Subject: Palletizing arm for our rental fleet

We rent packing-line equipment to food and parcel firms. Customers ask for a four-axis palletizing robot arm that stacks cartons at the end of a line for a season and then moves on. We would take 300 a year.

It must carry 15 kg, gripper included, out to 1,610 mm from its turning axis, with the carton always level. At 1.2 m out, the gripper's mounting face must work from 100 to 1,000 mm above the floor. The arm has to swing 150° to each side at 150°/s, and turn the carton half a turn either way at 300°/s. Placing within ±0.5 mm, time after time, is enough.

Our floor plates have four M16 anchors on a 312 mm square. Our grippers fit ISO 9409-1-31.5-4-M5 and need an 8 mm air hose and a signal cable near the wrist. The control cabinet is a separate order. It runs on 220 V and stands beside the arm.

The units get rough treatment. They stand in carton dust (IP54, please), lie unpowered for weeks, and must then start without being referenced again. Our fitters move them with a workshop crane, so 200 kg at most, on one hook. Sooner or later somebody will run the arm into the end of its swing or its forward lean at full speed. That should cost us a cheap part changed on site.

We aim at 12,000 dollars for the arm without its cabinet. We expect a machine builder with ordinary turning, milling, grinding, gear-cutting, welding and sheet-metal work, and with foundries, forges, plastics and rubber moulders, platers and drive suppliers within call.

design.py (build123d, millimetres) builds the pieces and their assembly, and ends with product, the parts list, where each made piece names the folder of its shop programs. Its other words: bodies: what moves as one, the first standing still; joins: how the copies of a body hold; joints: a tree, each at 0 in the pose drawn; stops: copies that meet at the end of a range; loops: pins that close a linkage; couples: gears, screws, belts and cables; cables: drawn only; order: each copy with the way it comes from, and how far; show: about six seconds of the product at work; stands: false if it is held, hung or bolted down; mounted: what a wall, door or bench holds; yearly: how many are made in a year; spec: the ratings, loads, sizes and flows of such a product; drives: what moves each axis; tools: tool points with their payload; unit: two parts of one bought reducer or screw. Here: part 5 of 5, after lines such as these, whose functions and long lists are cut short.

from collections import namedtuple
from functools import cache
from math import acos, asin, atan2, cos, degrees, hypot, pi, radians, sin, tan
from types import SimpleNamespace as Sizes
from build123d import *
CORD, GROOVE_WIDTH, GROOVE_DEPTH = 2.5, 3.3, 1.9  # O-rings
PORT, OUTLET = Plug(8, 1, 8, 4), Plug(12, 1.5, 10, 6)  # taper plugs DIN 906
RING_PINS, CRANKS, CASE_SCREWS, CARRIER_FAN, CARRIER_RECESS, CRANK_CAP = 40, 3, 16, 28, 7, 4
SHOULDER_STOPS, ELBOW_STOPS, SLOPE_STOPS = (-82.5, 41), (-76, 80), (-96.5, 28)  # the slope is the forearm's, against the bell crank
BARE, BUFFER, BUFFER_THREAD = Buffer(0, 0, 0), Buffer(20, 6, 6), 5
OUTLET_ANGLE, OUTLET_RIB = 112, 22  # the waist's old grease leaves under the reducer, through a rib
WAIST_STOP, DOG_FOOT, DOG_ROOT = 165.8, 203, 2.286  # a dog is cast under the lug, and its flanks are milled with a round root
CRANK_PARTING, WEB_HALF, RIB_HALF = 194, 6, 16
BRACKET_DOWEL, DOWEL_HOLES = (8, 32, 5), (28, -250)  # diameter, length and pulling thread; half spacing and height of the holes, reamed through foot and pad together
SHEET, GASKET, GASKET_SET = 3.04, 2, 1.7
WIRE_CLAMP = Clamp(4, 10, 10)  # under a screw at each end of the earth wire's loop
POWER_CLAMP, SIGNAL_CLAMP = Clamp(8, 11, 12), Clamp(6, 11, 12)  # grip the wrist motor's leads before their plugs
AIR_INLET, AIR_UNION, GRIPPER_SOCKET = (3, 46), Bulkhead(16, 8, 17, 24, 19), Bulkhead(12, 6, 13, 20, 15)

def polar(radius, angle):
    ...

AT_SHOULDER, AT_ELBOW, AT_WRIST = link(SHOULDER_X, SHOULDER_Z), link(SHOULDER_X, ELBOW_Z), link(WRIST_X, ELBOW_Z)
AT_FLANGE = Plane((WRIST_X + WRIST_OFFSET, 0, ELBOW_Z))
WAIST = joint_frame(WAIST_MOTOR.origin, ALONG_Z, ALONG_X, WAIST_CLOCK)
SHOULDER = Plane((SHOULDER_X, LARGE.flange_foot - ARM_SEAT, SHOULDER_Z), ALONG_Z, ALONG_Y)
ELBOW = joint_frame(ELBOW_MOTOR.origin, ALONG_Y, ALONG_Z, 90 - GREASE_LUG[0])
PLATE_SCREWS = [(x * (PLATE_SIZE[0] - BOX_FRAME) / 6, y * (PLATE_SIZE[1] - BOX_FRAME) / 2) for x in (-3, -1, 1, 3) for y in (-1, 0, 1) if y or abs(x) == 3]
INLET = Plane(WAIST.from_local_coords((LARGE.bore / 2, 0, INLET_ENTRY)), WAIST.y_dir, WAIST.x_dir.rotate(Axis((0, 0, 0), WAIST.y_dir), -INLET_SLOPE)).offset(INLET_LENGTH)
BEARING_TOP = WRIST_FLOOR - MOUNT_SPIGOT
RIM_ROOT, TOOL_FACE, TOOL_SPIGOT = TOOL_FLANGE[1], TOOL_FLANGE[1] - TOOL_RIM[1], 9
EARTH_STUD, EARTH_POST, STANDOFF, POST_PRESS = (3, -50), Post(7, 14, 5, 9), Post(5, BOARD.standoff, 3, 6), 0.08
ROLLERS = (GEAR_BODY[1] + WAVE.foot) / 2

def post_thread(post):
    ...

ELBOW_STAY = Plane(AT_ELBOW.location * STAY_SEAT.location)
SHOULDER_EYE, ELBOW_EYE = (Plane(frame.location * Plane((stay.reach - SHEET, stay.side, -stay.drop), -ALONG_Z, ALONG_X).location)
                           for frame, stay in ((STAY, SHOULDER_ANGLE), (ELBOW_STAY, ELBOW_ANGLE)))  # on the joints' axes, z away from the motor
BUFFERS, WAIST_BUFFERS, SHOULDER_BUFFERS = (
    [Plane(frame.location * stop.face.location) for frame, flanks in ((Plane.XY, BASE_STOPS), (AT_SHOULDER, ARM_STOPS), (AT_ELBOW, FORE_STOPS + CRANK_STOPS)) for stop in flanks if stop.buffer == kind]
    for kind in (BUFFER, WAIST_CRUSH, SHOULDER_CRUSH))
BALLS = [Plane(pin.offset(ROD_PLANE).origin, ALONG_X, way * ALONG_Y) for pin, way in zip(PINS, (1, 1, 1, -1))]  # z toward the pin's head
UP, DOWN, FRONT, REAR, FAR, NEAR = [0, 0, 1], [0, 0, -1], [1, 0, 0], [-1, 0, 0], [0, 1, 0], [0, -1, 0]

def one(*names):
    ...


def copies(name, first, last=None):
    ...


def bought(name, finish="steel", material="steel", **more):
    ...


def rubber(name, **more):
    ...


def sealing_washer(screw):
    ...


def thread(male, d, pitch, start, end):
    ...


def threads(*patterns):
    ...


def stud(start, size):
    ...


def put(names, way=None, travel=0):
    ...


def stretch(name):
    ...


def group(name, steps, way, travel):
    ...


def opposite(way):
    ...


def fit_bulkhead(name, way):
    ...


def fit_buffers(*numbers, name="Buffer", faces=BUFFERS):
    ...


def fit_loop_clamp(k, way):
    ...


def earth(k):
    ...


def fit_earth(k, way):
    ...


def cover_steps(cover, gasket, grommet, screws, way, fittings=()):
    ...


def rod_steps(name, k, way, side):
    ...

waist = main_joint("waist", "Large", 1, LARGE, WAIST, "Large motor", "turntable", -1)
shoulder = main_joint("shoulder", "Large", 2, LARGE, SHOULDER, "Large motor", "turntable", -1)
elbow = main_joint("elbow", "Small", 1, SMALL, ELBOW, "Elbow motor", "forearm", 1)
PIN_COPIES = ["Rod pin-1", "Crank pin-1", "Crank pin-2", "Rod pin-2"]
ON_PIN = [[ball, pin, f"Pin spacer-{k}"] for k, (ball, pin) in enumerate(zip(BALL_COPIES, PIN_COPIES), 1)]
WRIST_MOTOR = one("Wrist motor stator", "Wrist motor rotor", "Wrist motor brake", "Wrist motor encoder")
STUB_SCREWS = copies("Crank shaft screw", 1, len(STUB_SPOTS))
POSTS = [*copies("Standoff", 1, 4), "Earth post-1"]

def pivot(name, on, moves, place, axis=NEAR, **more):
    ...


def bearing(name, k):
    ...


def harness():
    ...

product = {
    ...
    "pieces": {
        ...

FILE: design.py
        "Bracket dowel": bought("dowel pin ISO 8735 %d x %d, hardened, m6, with pulling thread M%d" % BRACKET_DOWEL, grams=11),
        **{name: bought(f"taper screw plug DIN 906 M{size.d} x {size.pitch}", grams=grams, threads=[thread(True, size.d, size.pitch, 0, -size.length)])
           for name, size, grams in (("Grease plug", PORT, 2.5), ("Floor plug", PORT, 2.5), ("Outlet plug", OUTLET, 7))},
        "Buffer": bought("stop buffer 20 x 6, polyurethane 90 Shore A, with stud M5 x 6", "#d4201f plastic", "polyurethane rubber", grams=4, threads=stud(0, BUFFER)),
        **{name: bought(f"cushioned cable clamp for {size.bore} mm, DIN 3016", "zinc steel", grams=grams)
           for name, size, grams in (("Wire clamp", WIRE_CLAMP, 2), ("Power lead clamp", POWER_CLAMP, 4), ("Encoder lead clamp", SIGNAL_CLAMP, 3))},
        "Clamp grommet": rubber("split cable grommet with strain relief, 10 ways", grams=15),
        "Power lead grommet": rubber("split cable grommet, 1 way of 8 mm", grams=2), "Encoder lead grommet": rubber("split cable grommet, 1 way of 6 mm", grams=2),
        "Hood grommet": rubber("split cable grommet, 10 ways", grams=15), "Stay grommet": rubber("split cable grommet, 2 ways of 6 and 10 mm", grams=4),
        "Shoulder grommet": rubber("split cable grommet with strain relief, 7 ways", grams=13),
        "Arm grommet": rubber("split cable grommet, 6 ways", grams=10), "Forearm grommet": rubber("split cable grommet, 4 ways", grams=10),
        "Tip grommet": rubber("split cable grommet, 2 ways", grams=4),
        "Power socket": bought("heavy-duty bulkhead connector size 16 B, 32 poles and earth, 16 A 500 V", "#606366 paint", "aluminium", grams=260),
        "Signal socket": bought("heavy-duty bulkhead connector size 16 B, 40 poles, 10 A 250 V", "#606366 paint", "aluminium", grams=240),
        "Socket gasket": rubber("flange gasket for connector size 16 B, NBR", grams=2),
        "Air fitting": bought("push-in bulkhead union for 8 mm hose, M16 x 1", "nickel", "brass", grams=34, threads=[thread(True, AIR_UNION.d, 1, SHEET, -7)]),
        "Gripper socket": bought("M12 panel socket, 8 poles, 2 A 30 V", "nickel", "brass", grams=16, threads=[thread(True, GRIPPER_SOCKET.d, 1, SHEET, -7)]),
        "Fitting O-ring": {"bought": f"ORING {AIR_UNION.ring}x{CORD}"}, "Panel O-ring": {"bought": f"ORING {GRIPPER_SOCKET.ring}x{CORD}"},
        **{name: bought(f"panel nut M{size.d} x 1", "nickel", "brass", grams=grams, threads=[thread(False, size.d, 1, 0, 3)])
           for name, size, grams in (("Fitting nut", AIR_UNION, 3), ("Panel nut", GRIPPER_SOCKET, 2))},
        "Earth post": bought("press-in blind standoff M5 x 14, headed", "zinc steel", grams=3, threads=threads(post_thread(EARTH_POST))),
        "Standoff": bought("press-in blind standoff M3 x 10, headed", "zinc steel", grams=1.5, threads=threads(post_thread(STANDOFF))),
        "Earth washer": bought("serrated lock washer DIN 6798 A 5.3", "zinc steel", grams=0.2), "Socket washer": sealing_washer(4),
        # The screws of reducers, motors, bracket, crank shaft and tool flange are of class 12.9; all screws without a lock nut or lock washer, the pins and the buffers go in with thread locker.
        **{name: {"bought": size} for name, size in {
            "Bracket screw": "ISO4762 M6x30", "Shelf screw": "ISO4762 M6x25", "Large motor screw": "ISO4762 M8x40", "Elbow motor screw": "ISO4762 M6x30",
            "Wrist motor screw": "ISO4762 M5x90", "Crank shaft screw": "ISO4762 M6x16", "Drive screw": "ISO4762 M4x10", "Flange screw": "ISO4762 M5x12",
            "Wave unit screw": "ISO4762 M4x45", "Gear housing screw": "ISO4762 M4x16", "Cover screw": "ISO7380 M4x12", "Stay screw": "ISO7380 M5x12",
            "Plate screw": "ISO7380 M5x12", "Socket screw": "ISO7380 M4x16", "Socket nut": "ISO10511 M4", "Earth screw": "ISO4762 M5x8", "Board screw": "ISO4762 M3x6",
            "Clamp screw": "ISO7380 M5x12", "Liner screw": "ISO7380 M4x12"}.items()}},
    "bodies": {
        "base": ["Base-1", *waist.on_case],
        "turntable": [*one("Turntable", "Rod bracket", "Hood gasket", "Hood cover", "Hood grommet", "Cable stay", "Stay grommet"), *waist.on_carrier, *shoulder.on_carrier, *ON_PIN[0],
                      *copies("Bracket screw", 1, 2), *copies("Shelf screw", 1, 2), *copies("Bracket dowel", 1, 2), *copies("Stay screw", 1, 2), *copies("Cover screw", 1, 4), *copies("Grease plug", 2, 3),
                      "Shoulder grommet-1", "Loop clamp-2", "Clamp grommet-2", *copies("Clamp screw", 3, 4), *earth(3), "Wire clamp-1"],
        "lower arm": [*one("Lower arm", "Crank shaft", "Crank shaft O-ring", "Crank lock nut"), *STUB_SCREWS, *shoulder.on_case, *elbow.on_case, *copies("Crank bearing cone", 1, 2),
                      *copies("Arm gasket", 1, 2), *copies("Arm cover", 1, 2), *copies("Arm grommet", 1, 2), *copies("Cover screw", 5, 12), *copies("Grease plug", 4, 5),
                      "Crank cone spacer-1", *copies("Buffer", 1, 2), *copies("Shoulder crush buffer", 1, 2), *earth(4), "Wire clamp-2"],
        "forearm": [*one("Forearm", "Forearm grommet", "Tip gasket", "Tip cover", "Tip grommet", "Gripper socket"), *elbow.on_carrier, *copies("Taper bearing cup", 1, 2),
                    *copies("Pivot seal", 1, 2), "Arm gasket-3", "Arm cover-3", "Air fitting-2", "Fitting O-ring-2", "Fitting nut-2", *one("Panel O-ring", "Panel nut"),
                    *copies("Cover screw", 13, 20), "Grease plug-6", "Buffer-3", *copies("Load plate", 1, CRANKS),
                    *one("Elbow stay", "Power lead grommet", "Encoder lead grommet"), "Arm grommet-3", *copies("Stay screw", 3, 4)],
        "bell crank": [*one("Bell crank", "Crank cap", "Crank seal"), *copies("Crank bearing cup", 1, 2), *ON_PIN[1], *ON_PIN[2], "Buffer-4"],
        "rear rod": one("Rear rod", "Rod end", "Rod nut", "Left-hand rod end", "Left-hand rod nut"),
        "upper rod": ["Upper rod-1", "Rod end-2", "Rod nut-2", "Left-hand rod end-2", "Left-hand rod nut-2"],
        "wrist": [*one("Wrist housing", "Wrist shaft", "Wrist spacer", "Wrist cap", "Wrist gear housing", "Wrist motor mount", "Drive bearing outer ring", "Drive seal", "Circular spline",
                       "Wave unit O-ring", "Wrist cone spacer", "Wrist motor stator", "Wrist motor brake", "Wrist motor encoder"), "Lock nut-1", *copies("Taper bearing cone", 1, 2), *ON_PIN[3],
                  *one("Power lead clamp", "Encoder lead clamp"), *copies("Stay screw", 5, 6),
                  *copies("Wave unit screw", 1, 8), *copies("Gear housing screw", 1, 8), *copies("Wrist motor screw", 1, 4)],
        "flange": [*one("Tool flange", "Flexspline", "Flange O-ring", "Flange dowel"), *copies("Flange screw", 1, 6)],
        "flange rotor": one("Wrist motor rotor", "Wrist drive shaft", "Drive key", "Drive washer", "Drive screw", "Drive bearing inner ring", "Wave generator"),
        **waist.bodies, **shoulder.bodies, **elbow.bodies},
    "joins": [
        *waist.joins, *shoulder.joins, *elbow.joins,
        *([pin, part, "press"] for pin in copies("Bracket dowel", 1, 2) for part in one("Turntable", "Rod bracket")),
        ["Crank cap-1", "Bell crank-1", "press"], ["Wrist cap-1", "Wrist housing-1", "press"], ["Dust seal-1", "Base-1", "press"], ["Flange dowel-1", "Tool flange-1", "press"],
        ["Crank seal-1", "Bell crank-1", "press"], ["Pivot seal-1", "Forearm-1", "press"], ["Pivot seal-2", "Forearm-1", "press"], ["Drive seal-1", "Wrist gear housing-1", "press"],
        *([bearing(name, k)[0], housing, "press"] for name, housing in (("Crank", "Bell crank-1"), ("Taper", "Forearm-1")) for k in (1, 2)),
        ["Drive bearing inner ring-1", "Wrist drive shaft-1", "press"],
        *([post, "Connector plate-1", "press"] for post in POSTS),
        *([grommet, plate, "snap"] for grommet, plate in (one("Hood grommet", "Hood cover"), one("Stay grommet", "Cable stay"), one("Arm grommet", "Arm cover"),
                                                         ["Arm grommet-2", "Arm cover-2"], ["Forearm grommet-1", "Arm cover-3"], one("Tip grommet", "Tip cover"),
                                                         one("Clamp grommet", "Loop clamp"), ["Clamp grommet-2", "Loop clamp-2"],
                                                         one("Power lead grommet", "Elbow stay"), one("Encoder lead grommet", "Elbow stay"),
                                                         one("Shoulder grommet", "Cable stay"), ["Arm grommet-3", "Elbow stay-1"]))],
    # Shoulder and elbow add up to the forearm's slope, and the wrist pivot undoes it: its range holds the forearm between 25 degrees up and 95 down.
    # The horn's stops lie just outside that, 14 degrees short of the upper rod's dead centre, so the elbow's +78 needs the shoulder 53 degrees forward.
    "joints": [
        pivot("waist", "base", "turntable", WAIST.origin, UP, range=[-165, 165]),
        pivot("shoulder", "turntable", "lower arm", SHOULDER.origin, range=[-82, 40], after={"elbow": -13}),
        pivot("elbow", "lower arm", "forearm", ELBOW.origin, range=[-75, 78]),
        pivot("wrist pivot", "forearm", "wrist", AT_WRIST.origin, range=[-25, 95]), pivot("crank pivot", "lower arm", "bell crank", AT_ELBOW.offset(CRANK_PARTING).origin),
        pivot("rear rod pivot", "turntable", "rear rod", BALLS[0].origin), pivot("upper rod pivot", "bell crank", "upper rod", BALLS[2].origin),
        pivot("flange", "wrist", "flange", AT_FLANGE.offset(ROLLERS).origin, UP, range=[-360, 360]),
        pivot("flange rotor", "wrist", "flange rotor", AT_FLANGE.offset(BEARING_TOP).origin, UP),
        *waist.joints, *shoulder.joints, *elbow.joints],
    "stops": [{"joint": name, "at": angle, "between": list(pair)} for name, angles, pairs in (
        ("waist", (-WAIST_STOP, WAIST_STOP), [("Turntable-1", "Waist crush buffer-2"), ("Turntable-1", "Waist crush buffer-1")]),
        ("shoulder", SHOULDER_STOPS, [("Shoulder crush buffer-1", "Turntable-1"), ("Shoulder crush buffer-2", "Turntable-1")]),
        ("elbow", ELBOW_STOPS, [("Buffer-2", "Forearm-1"), ("Buffer-1", "Forearm-1")]),
        ("wrist pivot", opposite(SLOPE_STOPS), [("Buffer-3", "Bell crank-1"), ("Buffer-4", "Forearm-1")])) for angle, pair in zip(angles, pairs)],
    "loops": [{"between": ["rear rod", "bell crank"], "at": list(BALLS[1].origin), "axis": NEAR}, {"between": ["upper rod", "wrist"], "at": list(BALLS[3].origin), "axis": NEAR}],
    "couples": [*waist.couples, *shoulder.couples, *elbow.couples,
                {"follows": "flange rotor", "drive": "flange", "ratio": -50, "between": one("Wave generator", "Flexspline"), "unit": True}],
    "drives": [{**waist.drive, "rated": 730, "peak": 1960, "speed": 150}, {**shoulder.drive, "rated": 730, "peak": 1960, "speed": 150},
               {**elbow.drive, "rated": 245, "peak": 612, "speed": 160}, {"joint": "flange", "by": WRIST_MOTOR[:2], "rated": 39, "peak": 98, "speed": 300, "brake": True}],
    "tools": [{"on": "Tool flange-1", "at": list(AT_FLANGE.offset(TOOL_FACE).origin), "payload_kg": 15}],
    # Supply, all from the controller's cabinet, whose two-channel stop circuit cuts the four drives and the brake rail:
    #   motor rails, 220 V three-phase from one servo drive each, by the power socket (16 A a pole, and two poles a phase for waist and shoulder):
    #     waist and shoulder 7.5 A, 22 A for a second, on 4 x 1.5 + 2 x 0.75 mm2 (10 mm); elbow 4.5 A, 13.5 A peak, and flange 2.6 A, 7.8 A peak, on 4 x 0.75 + 2 x 0.34 mm2 (8 mm)
    #   brake rail, 24 V 2.6 A from the drives' brake outputs, on the spare pair of each motor cable: 0.9, 0.9, 0.5 and 0.3 A
    #   encoder rail, 5 V 0.5 A, and one RS-485 pair a drive, by the signal socket and J5 of the battery board; J1 to J4 feed axes 1 to 4 (6 mm)
    #   back-up rail, 3.6 V 0.2 mA from two lithium cells on that board, on the third pair of each encoder cable
    #   gripper rail, 24 V 2 A and six signals, from the signal socket to the M12 socket on the forearm (6 mm); air at 6 bar beside it (8 mm)
    #   earth, from the power socket to the post on the connector plate, on to the screw in the base, and in each motor cable to its motor and that motor's link;
    #     the lower arm, which carries no motor, is bonded to the turntable by a wire of 4 mm2
    # The shoulder's and the elbow's loops end on their joints' axes and stand still on the lower arm; their cables are rated for a twist of 180 degrees a metre.
    "cables": harness(),
    "order": [
        put("Base-1"), put(copies("Floor plug", 1, 4), DOWN, 12), put("Grease plug-1", FRONT, 20), put("Outlet plug-1", [*polar(1, OUTLET_ANGLE), 0], 20),
        *fit_buffers(1, 2, name="Waist crush buffer", faces=WAIST_BUFFERS),

        put(copies("Slide liner", 1, 3), UP, 210), put(copies("Liner screw", 1, 6), UP, 20), *fit_loop_clamp(1, UP), put("Dust seal-1", UP, 15), *waist.fit_reducer,
        *group("turntable", [put("Turntable-1"), waist.fit_dowel, shoulder.fit_dowel, *fit_loop_clamp(2, DOWN),
                             put("Grease plug-2", list(INLET.z_dir), 20), put("Grease plug-3", UP, 20), *fit_earth(3, UP)], UP, 70),
        *waist.fit_motor,
        put("Rod bracket-1", NEAR, 40), put(copies("Shelf screw", 1, 2), UP, 30), put(copies("Bracket screw", 1, 2), NEAR, 40), put(copies("Bracket dowel", 1, 2), NEAR, 40),
        *group("lower arm", [put("Lower arm-1"), put(copies("Grease plug", 4, 5), REAR, 20), *fit_buffers(1, 2), *fit_buffers(1, 2, name="Shoulder crush buffer", faces=SHOULDER_BUFFERS), *fit_earth(4, FAR),
                             *group("crank shaft", [put("Crank shaft-1"), stretch("Crank shaft O-ring-1")], NEAR, 40),
                             put(STUB_SCREWS, NEAR, 30), *shoulder.fit_reducer, *elbow.fit_reducer], NEAR, 60),
        *shoulder.fit_motor,
        *group("forearm", [put("Forearm-1"), elbow.fit_dowel, put("Grease plug-6", list(ELBOW.x_dir), 20), *fit_buffers(3), put(copies("Load plate", 1, CRANKS), FAR, 100),
                           put(bearing("Taper", 1), FAR, 30), put("Wrist cone spacer-1", NEAR, 55), put(bearing("Taper", 2), NEAR, 30), put("Pivot seal-1", FAR, 15),
                           put("Pivot seal-2", NEAR, 15), put("Wrist spacer-1", NEAR, 15)], FAR, 50),
        *elbow.fit_motor,
        *group("elbow stay", [put("Elbow stay-1"), put(one("Power lead grommet", "Encoder lead grommet"), list(ELBOW_STAY.z_dir), 10),
                              put("Arm grommet-3", list(ELBOW_EYE.z_dir), 10)], list(ELBOW_STAY.z_dir), 120),
        put(copies("Stay screw", 3, 4), list(ELBOW_STAY.z_dir), 20),
        *group("wrist", [
            put("Wrist housing-1"),
            *group("wrist drive", [
                put("Wrist gear housing-1"), put("Drive seal-1", UP, 30),
                *group("drive shaft", [put("Wrist drive shaft-1"), put(one("Drive bearing outer ring", "Drive bearing inner ring"), DOWN, 40)], UP, 45), put("Drive key-1", FRONT, 6),
                *group("wave unit", [put(one("Circular spline", "Flexspline", "Wave generator")), stretch("Wave unit O-ring-1")], DOWN, 40),
                put(copies("Wave unit screw", 1, 8), UP, 55), put("Drive washer-1", DOWN, 35), put("Drive screw-1", DOWN, 45),
                *group("tool flange", [put("Tool flange-1"), put("Flange dowel-1", UP, 15), stretch("Flange O-ring-1")], DOWN, 15), put(copies("Flange screw", 1, 6), DOWN, 25)], DOWN, 90),
            put(copies("Gear housing screw", 1, 8), DOWN, 60), put("Wrist motor mount-1", UP, 160), put(WRIST_MOTOR, UP, 120), put(copies("Wrist motor screw", 1, 4), UP, 220)], FRONT, 80),
        put("Wrist shaft-1", FAR, 150), put("Lock nut-1", NEAR, 20), put("Wrist cap-1", NEAR, 15),
        put(one("Power lead clamp", "Encoder lead clamp"), FAR, 10), put(copies("Stay screw", 5, 6), FAR, 20),
        *group("bell crank", [put("Bell crank-1"), *fit_buffers(4), put(bearing("Crank", 1), FAR, 30), put("Crank seal-1", FAR, 15), put("Crank cone spacer-1", NEAR, 50),
                              put(bearing("Crank", 2), NEAR, 35)], NEAR, 170),
        put("Crank lock nut-1", NEAR, 20), put("Crank cap-1", NEAR, 15),
        *rod_steps("Rear rod", 1, UP, REAR), *rod_steps("Upper rod", 2, FRONT, UP), put(copies("Pin spacer", 1, 2), REAR, 40), put(copies("Pin spacer", 3, 4), UP, 40),
        put(PIN_COPIES[:3], FAR, 55), put(PIN_COPIES[3], NEAR, 55),
        *cover_steps("Hood cover-1", "Hood gasket-1", "Hood grommet-1", copies("Cover screw", 1, 4), UP),
        *group("cable stay", [put("Cable stay-1"), put("Stay grommet-1", UP, 10), put("Shoulder grommet-1", FAR, 10)], UP, 130),
        put("Wire clamp-1", UP, 10), put(copies("Stay screw", 1, 2), UP, 20),
        *cover_steps("Arm cover-1", "Arm gasket-1", "Arm grommet-1", [*copies("Cover screw", 5, 6), "Cover screw-8"], FAR),
        put("Wire clamp-2", FAR, 10), put("Cover screw-7", FAR, 20),
        *cover_steps("Arm cover-2", "Arm gasket-2", "Arm grommet-2", copies("Cover screw", 9, 12), FAR),
        *cover_steps("Arm cover-3", "Arm gasket-3", "Forearm grommet-1", copies("Cover screw", 13, 16), FAR),
        *cover_steps("Tip cover-1", "Tip gasket-1", "Tip grommet-1", copies("Cover screw", 17, 20), FAR, ["Air fitting-2", "Gripper socket-1"]),
        *fit_earth(2, REAR), put("Box gasket-1", REAR, 10),
        *group("connector plate", [put("Connector plate-1"), put(POSTS, REAR, 15), put(copies("Socket gasket", 1, 2), REAR, 10),
                                   put(one("Power socket", "Signal socket"), REAR, 30),
                                   put(copies("Socket washer", 1, 8), REAR, 30), put(copies("Socket screw", 1, 8), REAR, 45), put(copies("Socket nut", 1, 8), FRONT, 25),
                                   *fit_bulkhead("Air fitting-1", REAR), *fit_earth(1, FRONT),
                                   put("Battery board-1", FRONT, 15), put(copies("Board screw", 1, 4), FRONT, 15)], REAR, 50),
        put(copies("Plate screw", 1, len(PLATE_SCREWS)), REAR, 20)],
    "show": [{"move": {"waist": -55, "shoulder": -42, "elbow": 2}, "seconds": 1.2}, {"move": {"shoulder": -8, "elbow": 10}, "seconds": 0.7},
             {"move": {"waist": 115, "flange": 180}, "seconds": 1.6}, {"move": {"shoulder": -66, "elbow": 42}, "seconds": 0.9},
             {"move": {"shoulder": 8, "elbow": -36}, "seconds": 1}, {"move": {"waist": 0, "shoulder": 0, "elbow": 0, "flange": 0}, "seconds": 1.2}],
    "stands": False,
    "mounted": ["Base-1"],
    "spec": {"grams": 181000, "volts": 220, "ip": 54, "mates": [["Tool flange-1", "PCD 31.5"]], "loads": [{"on": "Tool flange-1", "newtons": 440, "way": DOWN}]},  # the payload at 3 g
}
